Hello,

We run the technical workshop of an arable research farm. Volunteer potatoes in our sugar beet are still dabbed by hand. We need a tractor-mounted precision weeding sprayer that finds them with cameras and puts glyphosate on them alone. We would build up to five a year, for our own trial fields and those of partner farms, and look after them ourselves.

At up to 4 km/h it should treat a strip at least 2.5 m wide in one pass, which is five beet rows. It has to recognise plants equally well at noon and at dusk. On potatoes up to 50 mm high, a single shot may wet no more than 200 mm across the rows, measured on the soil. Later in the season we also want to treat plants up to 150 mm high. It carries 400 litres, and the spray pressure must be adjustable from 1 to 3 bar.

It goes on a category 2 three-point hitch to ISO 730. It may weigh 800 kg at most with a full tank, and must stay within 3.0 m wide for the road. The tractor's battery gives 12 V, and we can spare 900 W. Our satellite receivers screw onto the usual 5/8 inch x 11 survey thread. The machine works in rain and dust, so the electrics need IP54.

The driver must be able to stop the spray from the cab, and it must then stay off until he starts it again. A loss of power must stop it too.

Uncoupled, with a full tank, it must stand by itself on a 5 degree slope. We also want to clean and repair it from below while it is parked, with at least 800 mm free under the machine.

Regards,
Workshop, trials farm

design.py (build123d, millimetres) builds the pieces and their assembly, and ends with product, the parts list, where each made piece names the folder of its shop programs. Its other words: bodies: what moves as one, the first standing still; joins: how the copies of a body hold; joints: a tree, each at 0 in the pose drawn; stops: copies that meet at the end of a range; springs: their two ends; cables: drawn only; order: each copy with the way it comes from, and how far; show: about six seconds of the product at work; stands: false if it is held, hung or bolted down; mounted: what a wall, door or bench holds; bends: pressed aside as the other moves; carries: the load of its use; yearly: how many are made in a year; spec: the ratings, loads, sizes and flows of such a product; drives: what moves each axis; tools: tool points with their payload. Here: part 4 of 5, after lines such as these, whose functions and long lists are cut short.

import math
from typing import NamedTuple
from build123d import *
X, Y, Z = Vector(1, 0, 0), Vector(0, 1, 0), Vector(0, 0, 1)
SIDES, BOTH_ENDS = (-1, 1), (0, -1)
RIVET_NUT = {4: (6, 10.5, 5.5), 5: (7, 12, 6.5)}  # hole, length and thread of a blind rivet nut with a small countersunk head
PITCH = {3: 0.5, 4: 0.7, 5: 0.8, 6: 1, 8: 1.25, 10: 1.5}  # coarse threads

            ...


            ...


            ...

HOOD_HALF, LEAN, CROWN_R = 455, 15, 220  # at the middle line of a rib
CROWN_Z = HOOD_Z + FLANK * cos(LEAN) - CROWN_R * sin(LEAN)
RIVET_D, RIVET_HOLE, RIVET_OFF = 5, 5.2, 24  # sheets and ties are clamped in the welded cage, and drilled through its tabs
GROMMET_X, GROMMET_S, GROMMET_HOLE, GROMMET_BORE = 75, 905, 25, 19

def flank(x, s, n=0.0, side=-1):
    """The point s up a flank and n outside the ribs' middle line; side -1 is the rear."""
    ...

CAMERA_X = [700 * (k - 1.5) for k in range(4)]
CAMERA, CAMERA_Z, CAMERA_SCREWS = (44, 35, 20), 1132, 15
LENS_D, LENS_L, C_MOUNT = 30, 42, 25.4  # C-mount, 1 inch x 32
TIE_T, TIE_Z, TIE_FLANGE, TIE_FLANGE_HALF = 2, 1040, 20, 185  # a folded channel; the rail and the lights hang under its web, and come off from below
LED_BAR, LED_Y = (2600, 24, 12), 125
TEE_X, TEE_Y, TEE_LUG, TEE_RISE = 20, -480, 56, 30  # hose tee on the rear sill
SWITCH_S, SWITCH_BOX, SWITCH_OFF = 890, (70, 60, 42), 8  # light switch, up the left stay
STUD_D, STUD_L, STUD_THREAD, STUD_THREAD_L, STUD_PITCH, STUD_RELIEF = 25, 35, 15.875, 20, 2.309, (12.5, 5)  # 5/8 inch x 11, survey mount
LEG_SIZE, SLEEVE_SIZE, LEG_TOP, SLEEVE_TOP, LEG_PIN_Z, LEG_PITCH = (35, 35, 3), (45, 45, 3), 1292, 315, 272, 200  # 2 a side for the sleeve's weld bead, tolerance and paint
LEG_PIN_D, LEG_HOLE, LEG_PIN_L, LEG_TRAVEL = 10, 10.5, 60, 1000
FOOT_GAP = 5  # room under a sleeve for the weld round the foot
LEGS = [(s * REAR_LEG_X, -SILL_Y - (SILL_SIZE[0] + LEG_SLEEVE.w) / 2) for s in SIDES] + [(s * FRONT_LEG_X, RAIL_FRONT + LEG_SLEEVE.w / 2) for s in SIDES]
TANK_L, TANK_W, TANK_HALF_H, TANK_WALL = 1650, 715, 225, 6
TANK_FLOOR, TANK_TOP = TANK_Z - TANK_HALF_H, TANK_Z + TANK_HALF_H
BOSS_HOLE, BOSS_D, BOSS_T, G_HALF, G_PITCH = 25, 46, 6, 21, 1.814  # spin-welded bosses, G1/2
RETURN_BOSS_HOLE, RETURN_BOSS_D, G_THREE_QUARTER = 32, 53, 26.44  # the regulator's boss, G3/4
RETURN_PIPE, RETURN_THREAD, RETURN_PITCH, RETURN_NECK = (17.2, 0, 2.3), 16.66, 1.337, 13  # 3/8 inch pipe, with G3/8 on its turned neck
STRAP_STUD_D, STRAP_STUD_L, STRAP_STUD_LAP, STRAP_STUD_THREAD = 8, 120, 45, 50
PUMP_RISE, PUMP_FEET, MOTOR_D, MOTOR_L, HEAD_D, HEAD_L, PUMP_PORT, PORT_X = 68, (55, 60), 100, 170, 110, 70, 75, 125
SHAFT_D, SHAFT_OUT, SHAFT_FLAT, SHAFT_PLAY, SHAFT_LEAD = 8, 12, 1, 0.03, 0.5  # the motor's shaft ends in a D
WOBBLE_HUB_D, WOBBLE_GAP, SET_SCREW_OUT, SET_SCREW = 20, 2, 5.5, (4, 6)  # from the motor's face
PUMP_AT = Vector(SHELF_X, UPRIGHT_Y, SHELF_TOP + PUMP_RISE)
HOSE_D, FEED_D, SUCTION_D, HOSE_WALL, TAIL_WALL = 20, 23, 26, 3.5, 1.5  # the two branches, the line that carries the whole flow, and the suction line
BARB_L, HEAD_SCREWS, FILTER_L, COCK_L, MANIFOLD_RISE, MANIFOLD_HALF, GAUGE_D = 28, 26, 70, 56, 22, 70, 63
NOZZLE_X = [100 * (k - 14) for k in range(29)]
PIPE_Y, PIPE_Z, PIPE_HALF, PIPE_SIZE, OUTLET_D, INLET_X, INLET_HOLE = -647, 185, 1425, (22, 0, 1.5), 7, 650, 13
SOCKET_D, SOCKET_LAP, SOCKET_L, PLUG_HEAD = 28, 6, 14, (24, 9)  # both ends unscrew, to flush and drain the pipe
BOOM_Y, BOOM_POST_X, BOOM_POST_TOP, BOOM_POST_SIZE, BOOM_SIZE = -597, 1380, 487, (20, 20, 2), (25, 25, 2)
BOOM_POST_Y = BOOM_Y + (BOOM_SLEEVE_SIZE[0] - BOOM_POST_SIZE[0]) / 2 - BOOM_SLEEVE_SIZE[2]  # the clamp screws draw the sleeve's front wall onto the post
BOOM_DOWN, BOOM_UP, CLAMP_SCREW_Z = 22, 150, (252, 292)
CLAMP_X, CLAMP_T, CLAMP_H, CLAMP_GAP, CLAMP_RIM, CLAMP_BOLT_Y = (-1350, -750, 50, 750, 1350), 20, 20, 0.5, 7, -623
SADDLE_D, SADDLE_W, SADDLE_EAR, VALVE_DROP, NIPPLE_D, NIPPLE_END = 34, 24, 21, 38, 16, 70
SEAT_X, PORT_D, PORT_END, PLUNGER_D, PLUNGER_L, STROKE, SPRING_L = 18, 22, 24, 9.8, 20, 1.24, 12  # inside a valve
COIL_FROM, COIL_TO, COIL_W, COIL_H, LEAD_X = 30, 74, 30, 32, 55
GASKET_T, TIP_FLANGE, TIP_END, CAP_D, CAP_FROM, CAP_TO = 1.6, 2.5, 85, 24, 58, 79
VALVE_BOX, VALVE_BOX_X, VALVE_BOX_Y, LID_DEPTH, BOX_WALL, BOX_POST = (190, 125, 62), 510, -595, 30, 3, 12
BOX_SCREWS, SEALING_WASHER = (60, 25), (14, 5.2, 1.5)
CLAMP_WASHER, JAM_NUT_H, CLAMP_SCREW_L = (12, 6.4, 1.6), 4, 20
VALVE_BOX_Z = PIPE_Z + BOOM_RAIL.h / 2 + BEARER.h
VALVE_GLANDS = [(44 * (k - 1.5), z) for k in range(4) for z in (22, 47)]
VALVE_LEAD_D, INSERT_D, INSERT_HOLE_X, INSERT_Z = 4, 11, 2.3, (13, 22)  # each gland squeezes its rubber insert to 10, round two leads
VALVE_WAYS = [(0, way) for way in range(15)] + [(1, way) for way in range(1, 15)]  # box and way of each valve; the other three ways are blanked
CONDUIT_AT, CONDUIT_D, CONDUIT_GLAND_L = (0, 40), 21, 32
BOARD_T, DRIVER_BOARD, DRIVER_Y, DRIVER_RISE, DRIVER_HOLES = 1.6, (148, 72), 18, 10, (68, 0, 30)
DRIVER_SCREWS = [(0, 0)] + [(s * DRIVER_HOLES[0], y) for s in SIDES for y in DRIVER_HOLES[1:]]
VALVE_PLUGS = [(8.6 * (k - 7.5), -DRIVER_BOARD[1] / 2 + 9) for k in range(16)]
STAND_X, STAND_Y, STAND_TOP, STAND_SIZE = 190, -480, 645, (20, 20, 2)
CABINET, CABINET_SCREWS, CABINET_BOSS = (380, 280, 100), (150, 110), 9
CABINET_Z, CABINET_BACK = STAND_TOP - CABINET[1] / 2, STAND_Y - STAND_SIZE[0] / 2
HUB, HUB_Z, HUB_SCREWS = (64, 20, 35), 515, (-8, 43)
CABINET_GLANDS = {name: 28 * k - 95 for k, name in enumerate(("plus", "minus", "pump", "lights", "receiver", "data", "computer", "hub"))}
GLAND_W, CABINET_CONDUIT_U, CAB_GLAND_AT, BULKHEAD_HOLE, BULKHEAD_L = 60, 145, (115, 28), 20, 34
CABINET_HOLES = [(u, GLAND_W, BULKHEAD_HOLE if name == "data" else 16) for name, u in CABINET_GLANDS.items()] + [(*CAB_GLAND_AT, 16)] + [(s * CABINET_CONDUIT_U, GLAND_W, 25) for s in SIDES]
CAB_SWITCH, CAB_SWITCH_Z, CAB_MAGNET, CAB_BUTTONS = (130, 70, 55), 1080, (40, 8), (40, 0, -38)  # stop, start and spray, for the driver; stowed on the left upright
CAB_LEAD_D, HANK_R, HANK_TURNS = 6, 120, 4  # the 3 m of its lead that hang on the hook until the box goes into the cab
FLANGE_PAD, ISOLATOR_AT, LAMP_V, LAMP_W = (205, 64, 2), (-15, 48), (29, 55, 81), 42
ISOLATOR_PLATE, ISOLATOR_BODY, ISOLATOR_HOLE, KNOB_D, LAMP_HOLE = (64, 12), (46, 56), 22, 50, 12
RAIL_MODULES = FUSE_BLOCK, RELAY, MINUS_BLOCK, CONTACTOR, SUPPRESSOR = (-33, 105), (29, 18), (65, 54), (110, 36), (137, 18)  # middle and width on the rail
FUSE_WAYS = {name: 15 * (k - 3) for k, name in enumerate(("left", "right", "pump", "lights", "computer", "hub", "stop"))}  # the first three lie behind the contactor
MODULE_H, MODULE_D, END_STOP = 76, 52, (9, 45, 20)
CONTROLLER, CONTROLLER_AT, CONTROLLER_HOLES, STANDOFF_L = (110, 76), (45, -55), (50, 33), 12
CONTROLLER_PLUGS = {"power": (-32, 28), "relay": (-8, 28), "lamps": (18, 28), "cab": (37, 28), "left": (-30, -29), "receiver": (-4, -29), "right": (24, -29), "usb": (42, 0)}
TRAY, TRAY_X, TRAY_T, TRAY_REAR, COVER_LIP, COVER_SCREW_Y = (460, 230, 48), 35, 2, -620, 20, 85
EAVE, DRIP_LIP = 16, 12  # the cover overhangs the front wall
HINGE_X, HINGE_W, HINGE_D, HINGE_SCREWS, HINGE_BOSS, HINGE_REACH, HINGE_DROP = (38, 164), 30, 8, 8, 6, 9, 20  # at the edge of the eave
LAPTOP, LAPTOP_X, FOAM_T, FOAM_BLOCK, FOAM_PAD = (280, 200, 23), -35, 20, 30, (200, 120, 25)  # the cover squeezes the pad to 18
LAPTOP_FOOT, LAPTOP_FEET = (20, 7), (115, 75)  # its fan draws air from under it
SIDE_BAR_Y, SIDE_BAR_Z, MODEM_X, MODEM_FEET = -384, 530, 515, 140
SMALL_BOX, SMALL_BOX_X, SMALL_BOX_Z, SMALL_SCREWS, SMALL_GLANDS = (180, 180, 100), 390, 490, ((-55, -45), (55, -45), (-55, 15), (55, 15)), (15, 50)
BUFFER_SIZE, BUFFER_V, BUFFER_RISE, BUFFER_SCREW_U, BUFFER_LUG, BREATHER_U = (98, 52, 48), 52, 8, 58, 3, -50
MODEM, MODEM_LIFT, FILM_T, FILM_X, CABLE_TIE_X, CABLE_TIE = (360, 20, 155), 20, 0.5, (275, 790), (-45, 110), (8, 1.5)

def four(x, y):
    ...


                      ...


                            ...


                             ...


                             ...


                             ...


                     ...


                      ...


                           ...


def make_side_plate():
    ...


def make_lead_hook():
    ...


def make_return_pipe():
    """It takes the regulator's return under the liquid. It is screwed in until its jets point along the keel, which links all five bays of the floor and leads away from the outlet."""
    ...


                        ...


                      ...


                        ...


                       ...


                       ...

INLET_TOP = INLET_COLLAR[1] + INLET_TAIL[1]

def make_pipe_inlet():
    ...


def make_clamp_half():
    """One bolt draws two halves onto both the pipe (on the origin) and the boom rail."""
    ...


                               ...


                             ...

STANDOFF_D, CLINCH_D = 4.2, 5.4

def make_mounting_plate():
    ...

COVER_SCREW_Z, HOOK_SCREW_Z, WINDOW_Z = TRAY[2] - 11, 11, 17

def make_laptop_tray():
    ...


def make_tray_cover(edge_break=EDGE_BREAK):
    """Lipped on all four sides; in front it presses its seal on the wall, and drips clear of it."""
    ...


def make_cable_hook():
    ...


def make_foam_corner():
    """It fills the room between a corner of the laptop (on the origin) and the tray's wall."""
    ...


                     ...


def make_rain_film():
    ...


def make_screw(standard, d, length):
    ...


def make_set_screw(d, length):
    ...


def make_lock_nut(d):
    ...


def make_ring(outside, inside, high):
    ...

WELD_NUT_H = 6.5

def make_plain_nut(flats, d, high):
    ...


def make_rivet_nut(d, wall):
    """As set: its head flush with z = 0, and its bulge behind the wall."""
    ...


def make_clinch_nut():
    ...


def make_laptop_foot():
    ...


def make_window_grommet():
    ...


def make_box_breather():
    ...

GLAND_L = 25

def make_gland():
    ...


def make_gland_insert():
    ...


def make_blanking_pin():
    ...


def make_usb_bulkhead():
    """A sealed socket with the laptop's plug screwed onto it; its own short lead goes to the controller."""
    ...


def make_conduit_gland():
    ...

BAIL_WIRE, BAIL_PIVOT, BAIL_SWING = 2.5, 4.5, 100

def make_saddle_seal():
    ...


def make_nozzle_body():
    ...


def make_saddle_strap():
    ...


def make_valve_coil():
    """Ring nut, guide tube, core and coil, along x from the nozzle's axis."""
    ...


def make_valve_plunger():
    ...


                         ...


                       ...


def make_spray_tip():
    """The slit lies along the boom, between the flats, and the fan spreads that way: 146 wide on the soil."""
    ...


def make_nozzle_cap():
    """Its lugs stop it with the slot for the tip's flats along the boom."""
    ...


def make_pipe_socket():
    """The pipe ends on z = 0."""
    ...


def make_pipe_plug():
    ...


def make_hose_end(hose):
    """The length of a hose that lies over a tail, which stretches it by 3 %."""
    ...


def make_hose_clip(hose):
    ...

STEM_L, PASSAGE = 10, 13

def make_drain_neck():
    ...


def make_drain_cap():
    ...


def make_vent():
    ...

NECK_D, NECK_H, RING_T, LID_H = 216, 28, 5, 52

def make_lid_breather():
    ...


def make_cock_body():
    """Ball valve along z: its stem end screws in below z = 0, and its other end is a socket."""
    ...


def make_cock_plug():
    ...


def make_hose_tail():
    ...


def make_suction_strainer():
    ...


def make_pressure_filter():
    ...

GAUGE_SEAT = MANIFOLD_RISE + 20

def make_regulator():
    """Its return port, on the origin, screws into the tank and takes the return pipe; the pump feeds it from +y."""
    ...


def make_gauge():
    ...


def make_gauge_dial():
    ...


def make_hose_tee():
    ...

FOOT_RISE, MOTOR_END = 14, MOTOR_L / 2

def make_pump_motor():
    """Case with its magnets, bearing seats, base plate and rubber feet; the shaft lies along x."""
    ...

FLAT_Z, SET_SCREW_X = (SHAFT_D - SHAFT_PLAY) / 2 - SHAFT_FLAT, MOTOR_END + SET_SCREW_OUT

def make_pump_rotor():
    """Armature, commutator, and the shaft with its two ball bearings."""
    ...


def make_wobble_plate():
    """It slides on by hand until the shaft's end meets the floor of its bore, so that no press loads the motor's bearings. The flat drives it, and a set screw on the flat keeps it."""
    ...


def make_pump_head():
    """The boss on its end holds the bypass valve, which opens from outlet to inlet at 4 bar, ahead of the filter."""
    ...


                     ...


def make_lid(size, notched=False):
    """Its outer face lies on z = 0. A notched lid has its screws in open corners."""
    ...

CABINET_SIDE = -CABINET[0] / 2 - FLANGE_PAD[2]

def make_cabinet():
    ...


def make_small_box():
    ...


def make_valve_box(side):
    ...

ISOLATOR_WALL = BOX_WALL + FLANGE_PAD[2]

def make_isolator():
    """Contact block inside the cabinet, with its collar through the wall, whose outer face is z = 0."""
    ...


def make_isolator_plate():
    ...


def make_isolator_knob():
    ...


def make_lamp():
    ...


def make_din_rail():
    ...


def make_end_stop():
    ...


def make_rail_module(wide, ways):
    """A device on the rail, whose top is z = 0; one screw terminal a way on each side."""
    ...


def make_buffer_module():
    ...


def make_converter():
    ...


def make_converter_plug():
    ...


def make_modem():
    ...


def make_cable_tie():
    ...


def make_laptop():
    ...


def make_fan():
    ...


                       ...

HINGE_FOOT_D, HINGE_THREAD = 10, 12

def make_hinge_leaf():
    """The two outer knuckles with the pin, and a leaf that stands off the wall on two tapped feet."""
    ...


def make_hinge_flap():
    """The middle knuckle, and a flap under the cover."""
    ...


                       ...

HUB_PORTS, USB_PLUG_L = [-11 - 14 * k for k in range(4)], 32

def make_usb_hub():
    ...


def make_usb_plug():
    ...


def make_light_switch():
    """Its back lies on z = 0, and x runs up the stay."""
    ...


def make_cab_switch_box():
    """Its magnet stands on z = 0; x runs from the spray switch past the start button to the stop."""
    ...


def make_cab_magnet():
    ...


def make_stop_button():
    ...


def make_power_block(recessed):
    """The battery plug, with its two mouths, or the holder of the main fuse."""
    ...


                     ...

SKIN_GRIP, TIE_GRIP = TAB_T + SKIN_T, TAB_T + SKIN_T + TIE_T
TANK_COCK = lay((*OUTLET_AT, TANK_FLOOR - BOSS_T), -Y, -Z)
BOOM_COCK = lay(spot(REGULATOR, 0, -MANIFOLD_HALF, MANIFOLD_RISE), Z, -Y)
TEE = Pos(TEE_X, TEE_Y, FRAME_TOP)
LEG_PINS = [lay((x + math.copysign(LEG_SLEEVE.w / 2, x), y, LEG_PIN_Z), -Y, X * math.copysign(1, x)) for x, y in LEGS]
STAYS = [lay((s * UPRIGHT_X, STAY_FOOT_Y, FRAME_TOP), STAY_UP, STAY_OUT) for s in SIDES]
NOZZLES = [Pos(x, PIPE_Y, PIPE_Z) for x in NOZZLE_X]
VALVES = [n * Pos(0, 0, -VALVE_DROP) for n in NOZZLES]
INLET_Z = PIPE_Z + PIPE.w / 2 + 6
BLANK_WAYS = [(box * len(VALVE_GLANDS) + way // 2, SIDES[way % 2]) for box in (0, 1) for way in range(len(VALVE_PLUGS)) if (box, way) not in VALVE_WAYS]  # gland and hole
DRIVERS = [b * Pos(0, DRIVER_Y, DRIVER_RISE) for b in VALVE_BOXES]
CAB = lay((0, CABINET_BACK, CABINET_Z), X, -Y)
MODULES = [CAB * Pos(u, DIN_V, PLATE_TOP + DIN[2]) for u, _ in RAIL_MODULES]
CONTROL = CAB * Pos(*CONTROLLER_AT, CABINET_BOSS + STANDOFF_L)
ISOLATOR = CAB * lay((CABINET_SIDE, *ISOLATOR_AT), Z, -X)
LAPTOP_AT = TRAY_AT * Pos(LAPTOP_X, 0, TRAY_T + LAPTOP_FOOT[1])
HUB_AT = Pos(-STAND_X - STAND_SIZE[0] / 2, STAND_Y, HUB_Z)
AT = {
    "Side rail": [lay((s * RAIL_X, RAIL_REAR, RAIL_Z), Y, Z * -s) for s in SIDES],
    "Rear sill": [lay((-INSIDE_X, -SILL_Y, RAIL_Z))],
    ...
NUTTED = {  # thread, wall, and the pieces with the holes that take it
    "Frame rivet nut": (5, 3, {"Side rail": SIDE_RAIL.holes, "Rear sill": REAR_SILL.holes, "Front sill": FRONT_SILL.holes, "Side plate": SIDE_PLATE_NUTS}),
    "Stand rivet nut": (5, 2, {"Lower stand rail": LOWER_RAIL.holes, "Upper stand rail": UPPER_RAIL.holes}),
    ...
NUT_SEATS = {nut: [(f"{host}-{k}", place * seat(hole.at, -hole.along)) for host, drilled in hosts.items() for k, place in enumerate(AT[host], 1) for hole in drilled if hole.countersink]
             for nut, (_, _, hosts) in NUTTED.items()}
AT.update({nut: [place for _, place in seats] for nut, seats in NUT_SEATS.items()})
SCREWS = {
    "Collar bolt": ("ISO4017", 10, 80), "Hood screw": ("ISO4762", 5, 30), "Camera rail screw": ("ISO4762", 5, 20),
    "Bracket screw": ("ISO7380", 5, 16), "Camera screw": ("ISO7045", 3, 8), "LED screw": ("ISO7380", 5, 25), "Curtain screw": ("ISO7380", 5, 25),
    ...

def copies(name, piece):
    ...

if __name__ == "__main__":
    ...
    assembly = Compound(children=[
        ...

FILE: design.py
        *copies("Lid breather", make_lid_breather()),  # Lid breather
        *copies("Drain neck", make_drain_neck()),  # Drain neck
        *copies("Drain cap", make_drain_cap()),  # Drain cap
        *copies("Vent", make_vent()),  # Vent
        *copies("Cock body", make_cock_body()),  # Cock body
        *copies("Cock plug", make_cock_plug()),  # Cock plug
        *copies("Suction strainer", make_suction_strainer()),  # Suction strainer
        *copies("Regulator", make_regulator()),  # Regulator
        *copies("Return pipe", make_return_pipe()),  # Return pipe
        *copies("Return plug", make_return_plug()),  # Return plug
        *copies("Gauge", make_gauge()),  # Gauge
        *copies("Gauge dial", make_gauge_dial()),  # Gauge dial
        *copies("Hose tail", make_hose_tail()),  # Hose tail
        *copies("Pump motor", make_pump_motor()),  # Pump motor
        *copies("Pump rotor", make_pump_rotor()),  # Pump rotor
        *copies("Wobble plate", make_wobble_plate()),  # Wobble plate
        *copies("Wobble set screw", make_set_screw(*SET_SCREW)),  # Wobble set screw
        *copies("Pump head", make_pump_head()),  # Pump head
        *copies("Pressure filter", make_pressure_filter()),  # Pressure filter
        *copies("Pump screw", make_screw(*SCREWS["Pump screw"])),  # Pump screw
        *copies("Pump head screw", make_screw(*SCREWS["Pump head screw"])),  # Pump head screw
        *copies("Hose tee", make_hose_tee()),  # Hose tee
        *copies("Tee screw", make_screw(*SCREWS["Tee screw"])),  # Tee screw
        *copies("Suction hose end", make_hose_end(SUCTION_D)),  # Suction hose end
        *copies("Suction hose clip", make_hose_clip(SUCTION_D)),  # Suction hose clip
        *copies("Feed hose end", make_hose_end(FEED_D)),  # Feed hose end
        *copies("Feed hose clip", make_hose_clip(FEED_D)),  # Feed hose clip
        *copies("Hose end", make_hose_end(HOSE_D)),  # Hose end
        *copies("Hose clip", make_hose_clip(HOSE_D)),  # Hose clip
        *copies("Boom post", make_boom_post()),  # Boom post
        *copies("Boom stop", make_screw(*SCREWS["Boom stop"])),  # Boom stop
        *copies("Boom stop nut", make_lock_nut(5)),  # Boom stop nut
        *copies("Boom sleeve", make_boom_sleeve()),  # Boom sleeve
        *copies("Weld nut", make_plain_nut(14, 8, WELD_NUT_H)),  # Weld nut
        *copies("Jam nut", make_plain_nut(13, 8, JAM_NUT_H)),  # Jam nut
        *copies("Boom clamp screw", make_screw(*SCREWS["Boom clamp screw"])),  # Boom clamp screw
        *copies("Boom rail", make_boom_rail()),  # Boom rail
        *copies("Box bearer", make_box_bearer()),  # Box bearer
        *copies("Spray pipe", make_spray_pipe()),  # Spray pipe
        *copies("Pipe socket", make_pipe_socket()),  # Pipe socket
        *copies("Pipe plug", make_pipe_plug()),  # Pipe plug
        *copies("Pipe inlet", make_pipe_inlet()),  # Pipe inlet
        *copies("Clamp half", make_clamp_half()),  # Clamp half
        *copies("Clamp washer", make_ring(*CLAMP_WASHER)),  # Clamp washer
        *copies("Clamp bolt", make_screw(*SCREWS["Clamp bolt"])),  # Clamp bolt
        *copies("Clamp nut", make_lock_nut(6)),  # Clamp nut
        *copies("Nozzle body", make_nozzle_body()),  # Nozzle body
        *copies("Saddle seal", make_saddle_seal()),  # Saddle seal
        *copies("Saddle strap", make_saddle_strap()),  # Saddle strap
        *copies("Spray tip", make_spray_tip()),  # Spray tip
        *copies("Nozzle cap", make_nozzle_cap()),  # Nozzle cap
        *copies("Saddle screw", make_screw(*SCREWS["Saddle screw"])),  # Saddle screw
        *copies("Tip gasket", make_tip_gasket()),  # Tip gasket
        *copies("Valve coil", make_valve_coil()),  # Valve coil
        *copies("Valve plunger", make_valve_plunger()),  # Valve plunger
        *copies("Valve spring", make_valve_spring()),  # Valve spring
        *copies("Left valve box", make_valve_box(-1)),  # Left valve box
        *copies("Right valve box", make_valve_box(1)),  # Right valve box
        *copies("Valve box lid", make_lid(VALVE_BOX)),  # Valve box lid
        *copies("Valve lid screw", make_screw(*SCREWS["Valve lid screw"])),  # Valve lid screw
        *copies("Valve box washer", make_ring(*SEALING_WASHER)),  # Valve box washer
        *copies("Valve box screw", make_screw(*SCREWS["Valve box screw"])),  # Valve box screw
        *copies("Valve gland", make_gland()),  # Valve gland
        *copies("Gland insert", make_gland_insert()),  # Gland insert
        *copies("Blanking pin", make_blanking_pin()),  # Blanking pin
        *copies("Box conduit gland", make_conduit_gland()),  # Box conduit gland
        *copies("Valve driver board", make_valve_driver_board()),  # Valve driver board
        *copies("Driver screw", make_screw(*SCREWS["Driver screw"])),  # Driver screw
        *copies("Left stand post", make_left_stand_post()),  # Left stand post
        *copies("Right stand post", make_right_stand_post()),  # Right stand post
        *copies("Stand post cap", make_stand_post_cap()),  # Stand post cap
        *copies("Lower stand rail", make_lower_stand_rail()),  # Lower stand rail
        *copies("Upper stand rail", make_upper_stand_rail()),  # Upper stand rail
        *copies("Side bar", make_side_bar()),  # Side bar
        *copies("Side link", make_side_link()),  # Side link
        *copies("Side plate", make_side_plate()),  # Side plate
        *copies("Earth screw", make_screw(*SCREWS["Earth screw"])),  # Earth screw
        *copies("Cabinet", make_cabinet()),  # Cabinet
        *copies("Cabinet lid", make_lid(CABINET, notched=True)),  # Cabinet lid
        *copies("Lid screw", make_screw(*SCREWS["Lid screw"])),  # Lid screw
        *copies("Cabinet screw", make_screw(*SCREWS["Cabinet screw"])),  # Cabinet screw
        *copies("Cabinet washer", make_ring(*SEALING_WASHER)),  # Cabinet washer
        *copies("Clinch nut", make_clinch_nut()),  # Clinch nut
        *copies("End stop", make_end_stop()),  # End stop
        *copies("Mounting plate", make_mounting_plate()),  # Mounting plate
        *copies("Standoff", make_ring(STANDOFF_D, 3, STANDOFF_L)),  # Standoff
        *copies("Controller board", make_controller_board()),  # Controller board
        *copies("Controller screw", make_screw(*SCREWS["Controller screw"])),  # Controller screw
        *copies("DIN rail", make_din_rail()),  # DIN rail
        *copies("Rail screw", make_screw(*SCREWS["Rail screw"])),  # Rail screw
        *copies("Fuse block", make_rail_module(FUSE_BLOCK[1], len(FUSE_WAYS))),  # Fuse block
        *copies("Pump relay", make_rail_module(RELAY[1], 2)),  # Pump relay
        *copies("Minus block", make_rail_module(MINUS_BLOCK[1], 4)),  # Minus block
        *copies("Contactor", make_rail_module(CONTACTOR[1], 3)),  # Contactor
        *copies("Surge suppressor", make_rail_module(SUPPRESSOR[1], 1)),  # Surge suppressor
        *copies("Cabinet gland", make_gland()),  # Cabinet gland
        *copies("Cabinet conduit gland", make_conduit_gland()),  # Cabinet conduit gland
        *copies("USB bulkhead", make_usb_bulkhead()),  # USB bulkhead
        *copies("Isolator", make_isolator()),  # Isolator
        *copies("Isolator plate", make_isolator_plate()),  # Isolator plate
        *copies("Isolator knob", make_isolator_knob()),  # Isolator knob
        *copies("Lamp", make_lamp()),  # Lamp
        *copies("Small box", make_small_box()),  # Small box
        *copies("Small box lid", make_lid(SMALL_BOX, notched=True)),  # Small box lid
        *copies("Box breather", make_box_breather()),  # Box breather
        *copies("Side plate screw", make_screw(*SCREWS["Side plate screw"])),  # Side plate screw
        *copies("Buffer module", make_buffer_module()),  # Buffer module
        *copies("Buffer screw", make_screw(*SCREWS["Buffer screw"])),  # Buffer screw
        *copies("Converter", make_converter()),  # Converter
        *copies("Converter plug", make_converter_plug()),  # Converter plug
        *copies("Laptop tray", make_laptop_tray()),  # Laptop tray
        *copies("Tray cover", make_tray_cover()),  # Tray cover
        *copies("Laptop", make_laptop()),  # Laptop
        *copies("Tray screw", make_screw(*SCREWS["Tray screw"])),  # Tray screw
        *copies("Cover screw", make_screw(*SCREWS["Cover screw"])),  # Cover screw
        *copies("Cover seal", make_cover_seal()),  # Cover seal
        *copies("Hinge leaf", make_hinge_leaf()),  # Hinge leaf
        *copies("Hinge flap", make_hinge_flap()),  # Hinge flap
        *copies("Leaf screw", make_screw(*SCREWS["Leaf screw"])),  # Leaf screw
        *copies("Flap screw", make_screw(*SCREWS["Flap screw"])),  # Flap screw
        *copies("Fan nut", make_clinch_nut()),  # Fan nut
        *copies("Fan", make_fan()),  # Fan
        *copies("Fan filter", make_fan_filter()),  # Fan filter
        *copies("Fan screw", make_screw(*SCREWS["Fan screw"])),  # Fan screw
        *copies("Window grommet", make_window_grommet()),  # Window grommet
        *copies("Laptop foot", make_laptop_foot()),  # Laptop foot
        *copies("Foam corner", make_foam_corner()),  # Foam corner
        *copies("Foam pad", make_foam_pad()),  # Foam pad
        *copies("Cable hook", make_cable_hook()),  # Cable hook
        *copies("Hook screw", make_screw(*SCREWS["Hook screw"])),  # Hook screw
        *copies("USB hub", make_usb_hub()),  # USB hub
        *copies("USB plug", make_usb_plug()),  # USB plug
        *copies("Modem", make_modem()),  # Modem
        *copies("Rain film", make_rain_film()),  # Rain film
        *copies("Cable tie", make_cable_tie()),  # Cable tie
        *copies("Modem screw", make_screw(*SCREWS["Modem screw"])),  # Modem screw
        *copies("Light switch", make_light_switch()),  # Light switch
        *copies("Switch gland", make_gland()),  # Switch gland
        *copies("Switch screw", make_screw(*SCREWS["Switch screw"])),  # Switch screw
        *copies("Cab switch box", make_cab_switch_box()),  # Cab switch box
        *copies("Cab magnet", make_cab_magnet()),  # Cab magnet
        *copies("Stop button", make_stop_button()),  # Stop button
        *copies("Lead hook", make_lead_hook()),  # Lead hook
        *copies("Battery plug", make_power_block(True)),  # Battery plug
        *copies("Main fuse", make_power_block(False)),  # Main fuse
        *copies("Plug screw", make_screw(*SCREWS["Plug screw"])),  # Plug screw
        *copies("Frame rivet nut", make_rivet_nut(*NUTTED["Frame rivet nut"][:2])),  # Frame rivet nut
        *copies("Stand rivet nut", make_rivet_nut(*NUTTED["Stand rivet nut"][:2])),  # Stand rivet nut
        *copies("Earth rivet nut", make_rivet_nut(*NUTTED["Earth rivet nut"][:2])),  # Earth rivet nut
        *copies("Hub rivet nut", make_rivet_nut(*NUTTED["Hub rivet nut"][:2])),  # Hub rivet nut
        *copies("Rail rivet nut", make_rivet_nut(*NUTTED["Rail rivet nut"][:2])),  # Rail rivet nut
        *copies("Bearer rivet nut", make_rivet_nut(*NUTTED["Bearer rivet nut"][:2])),  # Bearer rivet nut
        *copies("Tray rivet nut", make_rivet_nut(*NUTTED["Tray rivet nut"][:2])),  # Tray rivet nut
        *copies("Tie rivet nut", make_rivet_nut(*NUTTED["Tie rivet nut"][:2])),  # Tie rivet nut
    ])


# ---------------------------------------------------------------- the product
def each(*pieces): return [f"{piece}-{k + 1}" for piece in pieces for k in range(len(AT[piece]))]
def xyz(p): return [round(v, 3) for v in Vector(p)]
def made(names, material, finish, **more): return {n: {"folder": n.lower().replace(" ", "_"), "material": material, "finish": finish, **more} for n in names.split(", ")}
def bought(name, finish, material, grams, *threads, **more): return {"bought": name, "finish": finish, "material": material, "grams": grams, **({"threads": list(threads)} if threads else {}), **more}
def male(d, a, b, pitch=None): return {"male": True, "d": d, "pitch": pitch or PITCH[d], "from": xyz(a), "to": xyz(b)}
def female(d, a, b, pitch=None): return {**male(d, a, b, pitch), "male": False}
def lid_threads(size): return [female(4, (u, v, size[2]), (u, v, size[2] - 14)) for u, v in lid_posts(size)]
def gland_thread(d, a, inward): return female(d, a, Vector(a) + inward * BOX_WALL, 1.5)


def valve_box_threads(side):
    return (lid_threads(VALVE_BOX) + [female(3, (u, v + DRIVER_Y, DRIVER_RISE), (u, v + DRIVER_Y, BOX_WALL)) for u, v in DRIVER_SCREWS]
            + [gland_thread(16, (u, -VALVE_BOX[1] / 2, z), Y) for u, z in VALVE_GLANDS] + [gland_thread(25, (-side * VALVE_BOX[0] / 2, *CONDUIT_AT), X * side)])


STEEL, ALU, STAINLESS, NYLON = "mild steel S235", "aluminium 5052-H32", "stainless steel 304", "PA6-GF30"
PAINT, BLACK, GREY, WHITE = "#2b2f35 paint", "#1c1d20 plastic", "#c9cdc4 plastic", "#eeeeea plastic"
STEM = male(G_HALF, (0, 0, 0), (0, 0, -STEM_L), G_PITCH)
VALVE, PUMP_UNIT = "solenoid spray valve 12 V 0.85 A, normally closed", "brushed DC motor 12 V 300 W at the shaft, 2400 rpm, on ball bearings"
NOZZLE_UNIT, COCK, ISOLATOR_UNIT = "single nozzle body with hinged saddle for 22 mm pipe", "ball valve G1/2", "rotary isolator 100 A, red and yellow"
RECEIVER_UNIT, LID_UNIT, CONVERTER_UNIT = "RTK satellite receiver 12 V 2 W", "tank lid 200 with gasket and breather", "DC-DC converter 8 to 36 V in, 19 V 120 W out"
LINCHPIN_UNIT, LEG_PIN_UNIT, GAUGE_UNIT = "linchpin 11 with spring ring", "wire-lock pin 10 x 60", "pressure gauge 63, 0 to 6 bar"
HINGE_UNIT, CAB_UNIT = "die-cast stand-off hinge 30 with tapped leaves", "cab control box 12 V with emergency stop, start button and spray switch"
SEALING = bought("bonded sealing washer M5, stainless with an EPDM lip", "stainless steel", STAINLESS, 1)
CONDUIT_GLAND = bought("conduit gland M25 x 1.5", BLACK, "PA6", 18, male(25, (0, 0, 0), (0, 0, -8), 1.5))

PIECES = {
    **made("Side rail, Rear sill, Front sill, Front beam, Stub, Upright, Collar, Hitch beam, Centre post, Cross tube, Diagonal, Tank beam, Tank rest, Stop bar, Pump shelf, "
           "Left stay, Right stay, Lower brace, Knee gusset, Leg gusset, Cross rail, Mast, Mast cap, Leg sleeve, Rear foot, "
           "Rib, End rib, Long base tube, Short base tube, Rib tab, Corner tab, Lug, Tank strap, Strap stud, Boom post, Boom sleeve, Boom rail, Box bearer, "
           "Left stand post, Right stand post, Lower stand rail, Upper stand rail, Side bar, Side link, Side plate, Cable hook, "
           "Front beam cap, Hitch beam cap, Tank beam cap, Stand post cap, Lead hook", STEEL, PAINT),
    **made("Lower clevis, Top clevis, Cradle arm, Top beam, Upper brace, Leg, Front foot", "structural steel S355", PAINT),
    **made("Lower hitch pin, Top hitch pin", "alloy steel 42CrMo4", "zinc steel"),
    **made("Hitch spacer", STEEL, "zinc steel"),
    **made("Antenna stud, Spray pipe, Pipe inlet, Return pipe, Return plug", STAINLESS, "stainless steel"),
    **made("Plain skin, Slotted skin, Cable skin, End panel, Tie, Camera bracket", ALU, "aluminium"),
    **made("Laptop tray, Tray cover", ALU, "#202224 paint"),
    **made("Camera rail, Clamp strip", "aluminium 6063-T6", "aluminium"),
    **made("End foil, Flank foil", "aluminium 1050-H14", "aluminium"),
    **made("Mounting plate", "galvanised steel DX51D", "zinc steel"),
    **made("Side skirt", "PP", WHITE),
    **made("Curtain, Slot seal", "rubber EPDM", "black rubber"),
    **made("Foam corner, Foam pad", "foam", "dark grey foam"),
    **made("Rain film", "PET", "clear"),
    **made("Clamp half", "acetal (POM)", BLACK),
    **made("Valve driver board, Controller board", "FR4", "green"),
    **{name: {"bought": f"{kind} M{d}x{length}", "finish": "stainless steel"} for name, (kind, d, length) in SCREWS.items()},
    **{name: {"bought": f"ISO7040 M{d}"} for name, d in (("Collar nut", 10), ("Strap nut", 8), ("Clamp nut", 6), ("Boom stop nut", 5))},
    **{name: {"bought": f"RIVET {RIVET_D}x{grip}", "finish": "aluminium"} for name, grip in (("Flank rivet", SKIN_GRIP), ("End rivet", SKIN_GRIP), ("Tie rivet", TIE_GRIP))},
    **{name: bought(f"blind rivet nut M{d}, small countersunk head", "zinc steel", "cold-heading steel C10C", 2, female(d, (0, 0, RIVET_NUT[d][2] - RIVET_NUT[d][1]), (0, 0, -RIVET_NUT[d][1])), set=True)
       for name, (d, _, _) in NUTTED.items()},
    "Valve box washer": SEALING, "Cabinet washer": SEALING, "Clamp washer": {"bought": "ISO7089 M6"}, "Jam nut": {"bought": "ISO4035 M8"}, "Clinch nut": {"bought": "CLINCH M4"}, "Fan nut": {"bought": "CLINCH M4"},
    "Laptop foot": {"bought": "FOOT {}x{}".format(*LAPTOP_FOOT)}, "Window grommet": bought("oval grommet 80 x 12", "black rubber", "rubber EPDM", 4),
    "Box breather": bought("membrane vent plug M12, IP68", BLACK, "PA6", 3, male(12, (0, 0, 0), (0, 0, -8), 1.5)), "End stop": bought("end clamp for top-hat rail", GREY, "PA6 V0", 12),
    "Strap washer": {"bought": "ISO7089 M8"}, "Standoff": {"bought": f"STANDOFF M3x{STANDOFF_L}"},
    "Valve gland": {"bought": "GLAND M16", "finish": BLACK},
    "Gland insert": bought("sealing insert M16, 2 x 4", "black rubber", "rubber EPDM", 0.6), "Blanking pin": bought("blanking pin 4 for a gland insert", BLACK, "PA6", 0.2),
    "USB bulkhead": bought("USB bulkhead socket M20, IP67, with mini-B lead and screwed plug", BLACK, "PA6", 30, male(BULKHEAD_HOLE, (0, 0, 0), (0, 0, -10), 1.5)),
    "Cabinet gland": {"bought": "GLAND M16", "finish": BLACK}, "Switch gland": {"bought": "GLAND M16", "finish": WHITE},  # the pump's gland has a two-hole insert too
    "Box conduit gland": CONDUIT_GLAND, "Cabinet conduit gland": CONDUIT_GLAND,
    "Weld nut": bought("weld nut DIN 929 M8", PAINT, STEEL, 6, female(8, (0, 0, 0), (0, 0, WELD_NUT_H))),
    "Grommet": bought("grommet 25 x 19", "black rubber", "rubber EPDM", 3),
    "Lower hitch ball": bought("lower link ball, category 2", "zinc steel", "alloy steel 42CrMo4", 450),
    "Top hitch ball": bought("top link ball, category 2", "zinc steel", "alloy steel 42CrMo4", 380),
    "Lower linchpin": bought(LINCHPIN_UNIT, "zinc steel", "steel C45", 50), "Top linchpin": bought(LINCHPIN_UNIT, "zinc steel", "steel C45", 50),
    "Linchpin ring": bought(LINCHPIN_UNIT, "zinc steel", "spring steel", 10),
    "Leg pin": bought(LEG_PIN_UNIT, "zinc steel", "steel C45", 45), "Leg pin bail": bought(LEG_PIN_UNIT, "zinc steel", "spring steel", 9, flexible=True),
    "Nozzle body": bought(NOZZLE_UNIT, BLACK, NYLON, 36, female(4, (0, -SADDLE_EAR, -CLAMP_GAP), (0, -SADDLE_EAR, -9)), male(NIPPLE_D, (0, 0, -CAP_FROM), (0, 0, -NIPPLE_END), 3),
                          male(PORT_D, (13, 0, -VALVE_DROP), (PORT_END, 0, -VALVE_DROP), 1.5)),
    "Saddle seal": bought("saddle seal 7 x 11.4 x 2", "black rubber", "rubber EPDM", 0.2),
    "Saddle strap": bought(NOZZLE_UNIT, BLACK, NYLON, 9),
    "Valve coil": bought(VALVE, "#34363b plastic", "PBT-GF30", 130, female(PORT_D, (13, 0, 0), (PORT_END, 0, 0), 1.5)),
    "Valve plunger": bought(VALVE, "stainless steel", "stainless steel 430", 12),
    "Valve spring": bought("compression spring 0.5 x 5, free length 16, 8 coils", "stainless steel", "stainless spring steel 301", 0.2),
    "Tip gasket": bought("cap gasket 15 x 6 x 2", "black rubber", "rubber EPDM", 0.4),
    "Spray tip": bought("even flat-fan tip 40 degrees, size 02, with flats", BLACK, "acetal (POM)", 2),
    "Nozzle cap": bought("quarter-turn nozzle cap, slotted for flat-fan tips", WHITE, "acetal (POM)", 7, female(NIPPLE_D, (0, 0, -CAP_FROM), (0, 0, -NIPPLE_END), 3)),
    "Pipe socket": bought("socket-weld adapter 22 to G1/2", "stainless steel", STAINLESS, 40, female(G_HALF, (0, 0, SOCKET_L), (0, 0, 1), G_PITCH)),
    "Pipe plug": bought("hexagon plug G1/2", "stainless steel", STAINLESS, 62, STEM),
    "Tank": bought("rotomoulded sprayer tank 400 l", "#e4dfd3 plastic", "HDPE", 25000),
    "Tank boss": bought("spin-weld boss G1/2", "#e4dfd3 plastic", "HDPE", 8, female(G_HALF, (0, 0, BOSS_T), (0, 0, -TANK_WALL), G_PITCH)),
    "Return boss": bought("spin-weld boss G3/4", "#e4dfd3 plastic", "HDPE", 10, female(G_THREE_QUARTER, (0, 0, BOSS_T), (0, 0, -TANK_WALL), G_PITCH)),
    "Filler ring": bought("weld-on tank neck 200", BLACK, "HDPE", 190, male(NECK_D, (0, 0, 11), (0, 0, NECK_H), 6)),
    "Filler basket": bought("filler basket strainer 200", BLACK, "PP", 230),
    "Tank lid": bought(LID_UNIT, "#303236 plastic", "PP", 320, female(NECK_D, (0, 0, 11), (0, 0, NECK_H), 6)), "Lid breather": bought(LID_UNIT, "#c0282e plastic", "PP", 30),
    "Drain neck": bought("drain fitting G1/2 to G1", BLACK, "PP", 60, STEM, male(33, (0, 0, 22), (0, 0, 45), 2.309)),
    "Drain cap": bought("blanking cap G1", "stainless steel", STAINLESS, 210, female(33, (0, 0, 22), (0, 0, 45), 2.309)),
    "Vent": bought("gooseneck tank vent G1/2", BLACK, "PP", 45, STEM),
    "Cock body": bought(COCK, BLACK, "PP", 45, STEM, female(G_HALF, (0, 0, COCK_L), (0, 0, COCK_L - STEM_L - 1), G_PITCH)), "Cock plug": bought(COCK, "#c0282e plastic", "PP", 15),
    "Suction strainer": bought("suction strainer G1/2, 50 mesh", BLACK, "PP", 70, STEM),
    "Pressure filter": bought("line filter G1/2, 80 mesh", BLACK, "PP", 160, STEM),
    "Regulator": bought("pressure regulator 0.5 to 4 bar with tank return G3/4 outside and G3/8 inside", BLACK, NYLON, 260, male(G_THREE_QUARTER, (0, 0, 0), (0, 0, -STEM_L), G_PITCH),
                        female(RETURN_THREAD, (0, 0, -STEM_L), (0, 0, 1), RETURN_PITCH),
                        female(PASSAGE, (0, 0, GAUGE_SEAT), (0, 0, GAUGE_SEAT - STEM_L - 1), 1.337),
                        female(G_HALF, (0, -MANIFOLD_HALF, MANIFOLD_RISE), (0, STEM_L + 1 - MANIFOLD_HALF, MANIFOLD_RISE), G_PITCH)),
    "Gauge": bought(GAUGE_UNIT, "stainless steel", STAINLESS, 190, male(PASSAGE, (0, 0, 0), (0, 0, -STEM_L), 1.337)), "Gauge dial": bought(GAUGE_UNIT, WHITE, "PC", 10),
    "Hose tail": bought("hose tail G1/2 x 16", BLACK, "PP", 10, STEM), "Hose tee": bought("reducing hose tee 13 x 16 x 13 with fixing lug", BLACK, "PP", 35),
    "Pump motor": bought(PUMP_UNIT, "black paint", STEEL, 2700, *[female(5, (MOTOR_END, y, z), (MOTOR_END - 14, y, z)) for y, z in four(HEAD_SCREWS, HEAD_SCREWS)]), "Pump rotor": bought(PUMP_UNIT, "copper", STEEL, 1600),

    "Wobble plate": bought("wobble plate of the diaphragm pump", "zinc steel", "zinc", 110, female(SET_SCREW[0], (SET_SCREW_X, 0, WOBBLE_HUB_D / 2), (SET_SCREW_X, 0, SHAFT_D / 2 - SHAFT_FLAT))),
    "Wobble set screw": {"bought": "ISO4026 M{}x{}".format(*SET_SCREW), "finish": "stainless steel"},
    "Hose end": bought("sprayer hose 13 x 20, 20 bar", "black rubber", "rubber EPDM", 6), "Suction hose end": bought("suction hose 19 x 26", "black rubber", "rubber EPDM", 8),
    "Feed hose end": bought("sprayer hose 16 x 23, 20 bar", "black rubber", "rubber EPDM", 7), "Feed hose clip": bought("worm-drive hose clip 16 to 27", "stainless steel", STAINLESS, 13),
    "Hose clip": bought("worm-drive hose clip 12 to 22", "stainless steel", STAINLESS, 12), "Suction hose clip": bought("worm-drive hose clip 20 to 32", "stainless steel", STAINLESS, 14),
    "Pump head": bought("diaphragm pump head 32 l/min with bypass valve set to 4 bar", "#b5282c plastic", "PP", 750, female(G_HALF, (PORT_X, PUMP_PORT, 0), (PORT_X, PUMP_PORT - STEM_L - 1, 0), G_PITCH)),
    "Camera": bought("USB 3.0 colour camera 2048 x 1536, global shutter, 5 V 3 W", "black paint", "aluminium 6061-T6", 50, female(C_MOUNT, (0, 0, 0), (0, 0, 5), 0.794),
                     *[female(3, (s * CAMERA_SCREWS, 0, CAMERA[2]), (s * CAMERA_SCREWS, 0, CAMERA[2] - 6)) for s in SIDES]),
    "Lens": bought("C-mount lens 8 mm", "black paint", "aluminium 6061-T6", 70, male(C_MOUNT, (0, 0, 0), (0, 0, 4), 0.794)),
    "LED bar": bought("light bar 12 V 36 W, white LEDs of 6500 K, IP65", WHITE, "aluminium 6063-T6", 900),
    "Receiver": bought(RECEIVER_UNIT, "#2a2e30 plastic", "PC", 540, female(STUD_THREAD, (0, 0, 0), (0, 0, STUD_THREAD_L + 3), STUD_PITCH)),
    "Receiver dome": bought(RECEIVER_UNIT, "#e6e8ee plastic", "PC", 140), "Receiver flap": bought(RECEIVER_UNIT, "#3fb3c0 plastic", "TPE", 10),
    "Cabinet": bought("enclosure 380 x 280 x 130, IP66", GREY, "PC", 1150, *lid_threads(CABINET), *[gland_thread(d, (u, -CABINET[1] / 2, out), Y) for u, out, d in CABINET_HOLES],
                      *[female(LAMP_HOLE, (CABINET_SIDE, v, LAMP_W), (CABINET_SIDE + ISOLATOR_WALL, v, LAMP_W), 1) for v in LAMP_V]),
    "Cabinet lid": bought("enclosure lid 380 x 280 with gasket", GREY, "PC", 560),
    "Small box": bought("enclosure 180 x 180 x 130, IP66", GREY, "PC", 480, *lid_threads(SMALL_BOX), *[gland_thread(16, (u, -SMALL_BOX[1] / 2, GLAND_W), Y) for u in SMALL_GLANDS],
                        gland_thread(12, (BREATHER_U, -SMALL_BOX[1] / 2, GLAND_W), Y),
                        *[female(4, (s * BUFFER_SCREW_U, BUFFER_V, BOX_WALL + BUFFER_RISE), (s * BUFFER_SCREW_U, BUFFER_V, 1.5)) for s in SIDES]),
    "Small box lid": bought("enclosure lid 180 x 180 with gasket", GREY, "PC", 200),
    "Left valve box": bought("enclosure 190 x 125 x 90, IP66, drilled left", GREY, "PC", 240, *valve_box_threads(-1)),
    "Right valve box": bought("enclosure 190 x 125 x 90, IP66, drilled right", GREY, "PC", 240, *valve_box_threads(1)),
    "Valve box lid": bought("enclosure lid 190 x 125 with gasket", GREY, "PC", 160),
    "Isolator": bought(ISOLATOR_UNIT, BLACK, "PA6 V0", 170, male(ISOLATOR_HOLE - 0.2, (0, 0, 0), (0, 0, ISOLATOR_PLATE[1] - 2), 1)),
    "Isolator plate": bought(ISOLATOR_UNIT, "#f0b010 plastic", "PA6 V0", 25, female(ISOLATOR_HOLE - 0.2, (0, 0, 0), (0, 0, ISOLATOR_PLATE[1] - 2), 1)),
    "Isolator knob": bought(ISOLATOR_UNIT, "#d8202a plastic", "PA6 V0", 25),
    "Lamp": bought("panel lamp 12 mm, green, 12 V 0.2 W", "#1d5c34 plastic", "PC", 8, male(LAMP_HOLE, (0, 0, 0), (0, 0, -12), 1)),
    "DIN rail": bought("top-hat rail EN 60715 35 x 7.5", "zinc steel", "galvanised steel DX51D", 85),
    "Fuse block": bought("rail-mounted fuse block, buses of 3 and 4 ways and a minus bus, 20, 20, 40 and 7.5, 15, 3, 2 A", BLACK, "PA6 V0", 260),
    "Pump relay": bought("rail-mounted relay 12 V 50 A with freewheel diode across its load", "#d8d8d0 plastic", "PA6 V0", 70), "Minus block": bought("rail-mounted terminal block 100 A", "#2a58a8 plastic", "PA6 V0", 120),
    "Contactor": bought("rail-mounted DC contactor 12 V 80 A with holding contact and coil diode", "#d8d8d0 plastic", "PA6 V0", 260),
    "Surge suppressor": bought("rail-mounted load-dump suppressor 12 V, clamps at 30 V", BLACK, "PA6 V0", 70),
    "Cab switch box": bought(CAB_UNIT, "#f0b010 plastic", "PC", 380), "Stop button": bought(CAB_UNIT, "#d8202a plastic", "PA6 V0", 30), "Cab magnet": {"bought": "MAGNET {}x{}".format(*CAB_MAGNET)},
    "Buffer module": bought("capacitor buffer 12 V 16 F with charge limiter and blocking diode", BLACK, "ABS V0", 280),
    "Fan": bought("fan 60 x 25, 5 V 1.5 W, 10 l/s, IP55", BLACK, "PBT-GF30", 55), "Fan filter": bought("fan filter 60 with mesh guard", BLACK, "PA6", 8),
    "Cover seal": bought("self-adhesive strip 15 x 5 of closed-cell EPDM sponge, cut to length", "dark grey foam", "foam", 5),
    "Hinge leaf": bought(HINGE_UNIT, "black paint", "zinc", 46, *[female(4, (s * HINGE_SCREWS, -EAVE, -HINGE_DROP), (s * HINGE_SCREWS, HINGE_THREAD - EAVE, -HINGE_DROP)) for s in SIDES]),
    "Hinge flap": bought(HINGE_UNIT, "black paint", "zinc", 12, *[female(4, (s * HINGE_SCREWS, -HINGE_REACH, 0), (s * HINGE_SCREWS, -HINGE_REACH, -HINGE_BOSS)) for s in SIDES]),
    "Converter": bought(CONVERTER_UNIT, "#1c8ee0 plastic", "ABS V0", 420), "Converter plug": bought(CONVERTER_UNIT, BLACK, "PA6 V0", 20),
    "Laptop": bought("laptop computer with graphics processor and its own battery, 19 V 90 W", "dark grey paint", "aluminium 6061-T6", 1800),
    "Modem": bought("5G modem with panel antenna, USB-C, 5 V 5 W", "#4a4f48 plastic", "ASA", 700, *[female(5, (s * MODEM_FEET, 0, -MODEM_LIFT), (s * MODEM_FEET, 0, -6)) for s in SIDES]),
    "Cable tie": bought("cable tie 8 x 450", BLACK, "PA6", 6, flexible=True),
    "USB hub": bought("powered USB 3.0 hub 12 V 15 W, 4 ports, IP67", "#77787a plastic", "PC", 90), "USB plug": bought("USB 3.0 lead, type A plug", "#3f8fe0 plastic", "PVC", 12),
    "Light switch": bought("enclosed rotary switch 12 V 16 A, IP65", BLACK, "PC", 140, *[female(5, (s * 20, SWITCH_OFF, 0), (s * 20, SWITCH_OFF, 12)) for s in SIDES],
                           *[female(16, (s * SWITCH_BOX[0] / 2, 0, SWITCH_BOX[2] / 2), (s * (SWITCH_BOX[0] / 2 - 9), 0, SWITCH_BOX[2] / 2), 1.5) for s in SIDES]),
    "Battery plug": bought("two-pole battery socket 12 V 120 A", "#b5282c plastic", "PC V0", 60), "Main fuse": bought("fuse holder with strip fuse 100 A and cover", BLACK, "PA6 V0", 50),
}
PIECES["Skirt screw"]["finish"] = "white paint"
PIECES["Flap screw"]["finish"] = "blackened steel"
PIECES["Strap stud"]["threads"] = [male(STRAP_STUD_D, (0, 0, -STRAP_STUD_L), (0, 0, STRAP_STUD_THREAD - STRAP_STUD_L))]
PIECES["Return pipe"]["threads"] = [male(RETURN_THREAD, (0, 0, 0), (STEM_L, 0, 0), RETURN_PITCH)]
PIECES["Antenna stud"]["threads"] = [male(STUD_THREAD, (0, 0, STUD_L + STUD_THREAD_L), (0, 0, STUD_L + STUD_RELIEF[1]), STUD_PITCH)]


def pairs(a, b, how="weld"):
    """Joins copy to copy in turn; where one piece has more copies, they share out evenly."""
    a, b = (each(p) if isinstance(p, str) else p for p in (a, b))
    many = max(len(a), len(b))
    return [[a[k * len(a) // many], b[k * len(b) // many], how] for k in range(many)]


def all_with(a, b, how="weld"): return [[p, q, how] for p in each(a) for q in each(b)]


BOTH_STAYS, STAND_POSTS, LUGS = each("Left stay", "Right stay"), each("Left stand post", "Right stand post"), each("Lug")
SKINS = ["Slotted skin-1", "Plain skin-1", "Slotted skin-2", "Cable skin-1", "Plain skin-2", "Slotted skin-3"]
HALVES, FOILS = each("Clamp half"), each("Flank foil")
# Welds: MIG on the steel before it is painted, with 309L filler at the antenna stud; TIG on the stainless pipes; the tank's bosses are spin-welded, and its neck by hot air.
JOINS = [
    *[j for beam in ("Front beam", "Hitch beam", "Tank beam") for j in pairs(f"{beam} cap", beam)],
    *[j for beam in ("Rear sill", "Front sill", "Front beam cap") for j in pairs(beam, "Side rail")],
    *pairs("Stub", "Front beam"), *pairs("Upright", "Stub"), *pairs("Hitch beam cap", "Upright"), *pairs("Centre post", "Hitch beam"), *pairs("Diagonal", "Hitch beam"),
    *pairs("Diagonal", "Centre post"), *pairs("Cross tube", "Centre post"), *pairs("Cross tube", "Upright"), *pairs("Tank beam cap", "Upright"), *pairs("Tank beam", "Centre post"),
    *pairs("Lower clevis", "Hitch beam"), *pairs("Top clevis", "Centre post"), *pairs("Cradle arm", "Tank beam"), *pairs("Tank rest", "Tank beam"), *all_with("Stop bar", "Cradle arm"),
    *pairs("Pump shelf", ["Cross tube-1"]), *pairs("Lead hook", ["Upright-1"]), *pairs(BOTH_STAYS, "Rear sill"), *pairs(BOTH_STAYS, "Top beam"), *pairs("Knee gusset", "Top beam"), *pairs("Knee gusset", BOTH_STAYS),
    *pairs("Upper brace", "Top beam"), *pairs("Upper brace", "Collar"), *pairs("Lower brace", "Top beam"), *pairs("Lower brace", "Upright"),
    *pairs(each("Leg sleeve")[:2], "Rear sill"), *pairs(each("Leg sleeve")[2:], "Front beam"), *pairs("Leg gusset", each("Leg sleeve")[2:]), *pairs("Leg gusset", "Side rail"),
    *pairs("Boom post", "Side rail"), *pairs(STAND_POSTS, "Rear sill"), *pairs("Stand post cap", STAND_POSTS), *pairs("Lower stand rail", STAND_POSTS), *pairs("Upper stand rail", STAND_POSTS),
    *pairs("Side link", "Right stand post"), *pairs("Side bar", "Side link"), *pairs("Side bar", "Right stay"), *pairs("Side plate", "Side bar"),
    *pairs("Cross rail", "Top beam"), *pairs("Mast", "Cross rail"), *pairs("Mast cap", "Mast"), *pairs("Antenna stud", "Mast cap"), *pairs("Leg", each("Rear foot", "Front foot")),
    *all_with("Long base tube", "Short base tube"), *all_with("Rib", "Long base tube"), *pairs("End rib", "Short base tube"), *pairs("Rib tab", "Rib"), *pairs("Corner tab", "End rib"),
    *pairs(LUGS[:12], "Long base tube"), *pairs(LUGS[12:], "Short base tube"),
    *pairs(FOILS[:6], SKINS, "glue"), *pairs(FOILS[6:], SKINS, "glue"), *pairs("End foil", "End panel", "glue"), *pairs("Slot seal", [SKINS[k] for k in (0, 2, 3, 5)], "glue"),
    *pairs(each("Tank boss", "Return boss"), "Tank"), *pairs("Filler ring", "Tank"), *pairs("Strap stud", "Tank strap"), *pairs("Boom sleeve", "Boom rail"), *pairs("Weld nut", "Boom sleeve"), *pairs("Box bearer", "Boom rail"), *pairs("Pipe socket", "Spray pipe"), *pairs("Pipe inlet", "Spray pipe"), *pairs("Return plug", "Return pipe"),
    *pairs("Standoff", "Mounting plate", "press"), *pairs("Gauge dial", "Gauge", "press"), *pairs(each("Fuse block", "Pump relay", "Minus block", "Contactor", "Surge suppressor"), "DIN rail", "snap"),
    *pairs("Clinch nut", "Mounting plate", "press"), *pairs("Fan nut", "Laptop tray", "press"), *pairs("End stop", "DIN rail", "clamp"), *pairs("Laptop foot", "Laptop", "glue"), *pairs("Cab magnet", "Cab switch box", "glue"), *pairs("Cab magnet", ["Upright-1"], "magnet"),
    *pairs("Gland insert", "Valve gland", "press"), *pairs("Blanking pin", [f"Gland insert-{gland + 1}" for gland, _ in BLANK_WAYS], "press"),
    *[[nut, host, "stake"] for piece, seats in NUT_SEATS.items() for nut, (host, _) in zip(each(piece), seats)],
    *pairs("Hose clip", "Hose end", "clamp"), *pairs("Feed hose clip", "Feed hose end", "clamp"), *pairs("Suction hose clip", "Suction hose end", "clamp"),
    *pairs("Feed hose end", each("Pressure filter", "Regulator", "Hose tail", "Hose tee"), "press"), *pairs("Hose end", each("Hose tee", "Hose tee", "Pipe inlet"), "press"),
    *pairs("Suction hose end", ["Suction strainer-1", "Pump head-1"], "press"),  # pushed over the bead and held by the clip
    *pairs("Foam corner", "Laptop tray", "glue"), *pairs("Foam pad", "Tray cover", "glue"), *pairs("Cover seal", "Tray cover", "glue"), *pairs("Cable tie", "Rain film", "tie"), *pairs("Cable tie", "Modem", "tie"),
    *pairs("USB plug", "USB hub", "press"),  # the sockets' spring tabs hold them, and they pull out by hand
]

VALVE_NAMES = [f"valve {k + 1}" for k in range(len(NOZZLES))]
LEG_NAMES = ["left rear leg", "right rear leg", "left front leg", "right front leg"]
BODIES = {
    "frame": each("Side rail", "Boom post"),
    "boom": each("Boom sleeve", "Weld nut", "Jam nut", "Boom clamp screw", "Boom rail", "Box bearer", "Bearer rivet nut", "Clamp washer", "Saddle seal", "Valve box washer", "Spray pipe", "Pipe socket", "Pipe plug", "Pipe inlet", "Clamp half", "Clamp bolt", "Clamp nut",
                 "Nozzle body", "Saddle strap", "Saddle screw", "Spray tip", "Nozzle cap", "Tip gasket", "Valve coil", "Valve spring", "Left valve box", "Right valve box",
                 "Valve box lid", "Valve lid screw", "Valve box screw", "Valve gland", "Gland insert", "Blanking pin", "Box conduit gland", "Valve driver board", "Driver screw") + each("Hose end")[-2:] + each("Hose clip")[-2:],
    **{name: [plunger] for name, plunger in zip(VALVE_NAMES, each("Valve plunger"))},
    **{name: [leg, foot] for name, leg, foot in zip(LEG_NAMES, each("Leg"), each("Rear foot", "Front foot"))},
    **{f"{name} pin": [pin] for name, pin in zip(LEG_NAMES, each("Leg pin"))},
    **{f"{name} bail": [bail] for name, bail in zip(LEG_NAMES, each("Leg pin bail"))},
    "pump": each("Pump rotor", "Wobble plate", "Wobble set screw"), "isolator": ["Isolator knob-1"], "tank cock": ["Cock plug-1"], "boom cock": ["Cock plug-2"],
}


def joint(name, kind, at, axis, on="frame", **more): return {"name": name, "type": kind, "on": on, "moves": name, "at": xyz(at), "axis": xyz(axis), **more}


JOINTS = [
    joint("boom", "slide", (BOOM_POST_X, BOOM_POST_Y, PIPE_Z), Z, range=[-BOOM_DOWN, BOOM_UP], holds_by=["Boom clamp screw-1", "Boom post-1"]),  # its four screws are slackened first
    *[joint(name, "slide", spot(v, SEAT_X, 0, 0), X, "boom", range=[0, STROKE]) for name, v in zip(VALVE_NAMES, VALVES)],
    joint("pump", "hinge", PUMP_AT, X),
    *[joint(f"{name} pin", "slide", pin.position, pin.z_axis.direction, range=[0, LEG_PIN_L + 5], comes_out=True, after={f"{name} bail": BAIL_SWING}) for name, pin in zip(LEG_NAMES, LEG_PINS)],
    *[joint(f"{name} bail", "hinge", spot(place, 0, 0, BAIL_PIVOT), -place.y_axis.direction, f"{name} pin", range=[0, BAIL_SWING], holds_by=[bail, pin])
      for name, place, bail, pin in zip(LEG_NAMES, LEG_PINS, each("Leg pin bail"), each("Leg pin"))],
    *[joint(name, "slide", (x, y, LEG_PIN_Z), -Z, range=[-FOOT_GAP, LEG_TRAVEL], comes_out=True, holds_by=[pin, leg], after={f"{name} bail": BAIL_SWING, f"{name} pin": LEG_PIN_L + 5})
      for name, (x, y), pin, leg in zip(LEG_NAMES, LEGS, each("Leg pin"), each("Leg"))],
    joint("isolator", "hinge", ISOLATOR.position, -X, range=[0, 90], holds_by=["Isolator knob-1", "Isolator-1"]),
    *[joint(name, "hinge", spot(cock, 0, 0, COCK_L / 2), cock.x_axis.direction, range=[0, 90], holds_by=[f"Cock plug-{k}", f"Cock body-{k}"])
      for k, name, cock in ((1, "tank cock", TANK_COCK), (2, "boom cock", BOOM_COCK))],
]


def lead(d, finish, *corners, body="frame", on_boom=0, widest=120):
    """A cable or hose along straight runs with round bends between them; its last on_boom corners move with the boom."""
    p = [Vector(c) for c in corners]
    ways = [(b - a).normalized() for a, b in zip(p, p[1:])]
    turn = [0, *(tan(a.get_angle(b) / 2) for a, b in zip(ways, ways[1:])), 0]
    room = [(b - a).length / max(s + t, 1e-6) for a, b, s, t in zip(p, p[1:], turn, turn[1:])]
    points = [(0, p[0], ways[0])]
    for k in range(1, len(p) - 1):
        back = turn[k] * min(room[k - 1], room[k], widest)
        points += [(k, p[k] - ways[k - 1] * back, ways[k - 1]), (k, p[k] + ways[k] * back, ways[k])]
    points.append((len(p) - 1, p[-1], ways[-1]))
    points = [now for now, after in zip(points, points[1:] + [None]) if not after or (after[1] - now[1]).length > 1]
    return {"d": d, "finish": finish, "through": [["boom" if k >= len(p) - on_boom else body, xyz(at), xyz(way)] for k, at, way in points]}


def cab(u, v, w=GLAND_W): return spot(CAB, u, v, w)
def terminal(module, u, side=-1): return [spot(MODULES[module], u, side * (MODULE_H / 2 + out), 24) for out in (30, 0)]
def fuse(name): return terminal(0, FUSE_WAYS[name])
def socket(name): return [spot(CONTROL, *CONTROLLER_PLUGS[name], z) for z in (48, BOARD_T)]
def crown(x, n, angle, half): return Vector(x, 0, CROWN_Z) + Vector(0, sin(angle), cos(angle)) * ((CROWN_R + n) / cos(half))
def over_hood(x, n): return [crown(x, n, 65, 15), crown(x, n, 25, 25), crown(x, n, -25, 25), crown(x, n, -62.5, 12.5)]
def stay(s, x, n): return spot(STAYS[0], s, x, n)


def into_cabinet(name, sag, up_to=-95):
    u = CABINET_GLANDS[name]
    return [(u + 40, -462, sag), cab(u, sag - CABINET_Z), cab(u, up_to)]


def valve_lead(k):
    """From a coil, along under the boom rail, up between rail and pipe, and through a gland to its plug."""
    box, place = VALVE_WAYS[k]
    (u, z), middle, x = VALVE_GLANDS[place // 2], SIDES[box] * VALVE_BOX_X, NOZZLE_X[k] + LEAD_X
    gland_x, gland_z, run_y, run_z = middle + u + SIDES[place % 2] * INSERT_HOLE_X, VALVE_BOX_Z + z, PIPE_Y + 30, PIPE_Z - VALVE_DROP
    rise_x = min((c for c in (SIDES[box] * g for g in (425, 475, 525, 545)) if abs(c - x) > 25), key=lambda c: abs(c - gland_x))
    plug, over, rear = spot(DRIVERS[box], *VALVE_PLUGS[place], BOARD_T + 2), VALVE_BOX_Z - 8, VALVE_BOX_Y - VALVE_BOX[1] / 2 - GLAND_L - 15
    return lead(VALVE_LEAD_D, BLACK_LEAD, (x, PIPE_Y + COIL_W / 2 + 2, run_z), (x, run_y, run_z), (rise_x, run_y, run_z), (rise_x, run_y, over), (gland_x, rear, over), (gland_x, rear, gland_z),
                (gland_x, plug.Y - 36, gland_z), plug - Y * 10, plug, body="boom")


def camera_lead(k):
    x, dx, ds, port = CAMERA_X[k], *((-4, -4), (-4, 4), (4, 4), (4, -4))[k], spot(HUB_AT, HUB_PORTS[k], 0, HUB[2] + USB_PLUG_L)
    z, inner = CAMERA_Z + CAMERA[2] / 2, flank(GROMMET_X + dx, GROMMET_S + ds, -150)
    return lead(5, "#3f8fe0 plastic", (x, -CAMERA[1] / 2 - 12, z), (x, inner.Y, z), (inner.X, inner.Y, z), inner, flank(inner.X, GROMMET_S + ds, -40), flank(inner.X, GROMMET_S + ds, -4), flank(inner.X, GROMMET_S + ds, 20 + ds), flank(58 + dx, 560, 18 + ds),
                flank(-60, 560, 30 + ds), (port.X, -370, 670), (port.X, -440, 630), (port.X, port.Y, 630), port)


def pump_lead(dx, finish, to):
    """One of the pump's two wires, which lie dx beside their middle line."""
    way = [PUMP_AT + (-130, 0, 25), PUMP_AT + (-130, -260, 25), (0, 380, 1080), *over_hood(2, 14), flank(2, 300, 16), *into_cabinet("pump", 285, -75)]
    return lead(4, finish, PUMP_AT + (-MOTOR_END, dx, 25), *[Vector(p) + (dx, dx * (k == 0), 0) for k, p in enumerate(way)], *to)


def to_laptop(y, side=1):
    """In through a window of the tray."""
    return [(x, y, STAND_TOP + WINDOW_Z) for x in (TRAY_X + side * (TRAY[0] / 2 + 21), TRAY_X + side * (TRAY[0] / 2 + 1), LAPTOP_AT.position.X + side * LAPTOP[0] / 2)]


def across(a, b, v):
    """Between two terminals, in front of the devices on the rail."""
    return [*a[::-1], *[Vector(p[0].X, cab(0, 0, 84).Y, cab(0, v).Z) for p in (a, b)], *b]


def cab_core(finish, u, w, *to):
    """One core of the cab lead, from where its sheath ends inside the gland."""
    start = CAB_LEAD_END + Vector(u, -w, 0) * CAB_LEAD_D / 5
    return lead(2, finish, start, start + Z * 20, start + Vector(3 * u, -28 - 3 * w, 45), *to)


def boom_hose(s):
    """It hangs in a bow behind the sill, which straightens as the boom goes up, and is tied to the boom where it rises."""
    return lead(HOSE_D, HOSE, spot(TEE, s * (18 + BARB_L), 0, TEE_RISE), spot(TEE, s * 80, 0, TEE_RISE), (s * 175, BOW_Y, 170), (s * 290, BOW_Y, BOW_Z), (s * INLET_X, BOW_Y, BOW_Z), (s * INLET_X, BOW_Y, LOOP_Z),
                (s * INLET_X, PIPE_Y, LOOP_Z), (s * INLET_X, PIPE_Y, INLET_Z + INLET_TOP), on_boom=4)


BLACK_LEAD, RED_LEAD, PALE_LEAD, HOSE = "black plastic", "#c8283c plastic", "#c4c6c8 plastic", "black rubber"
LED_Z, REGULATOR_Z = TIE_Z - LED_BAR[2] / 2, TANK_TOP + BOSS_T + MANIFOLD_RISE
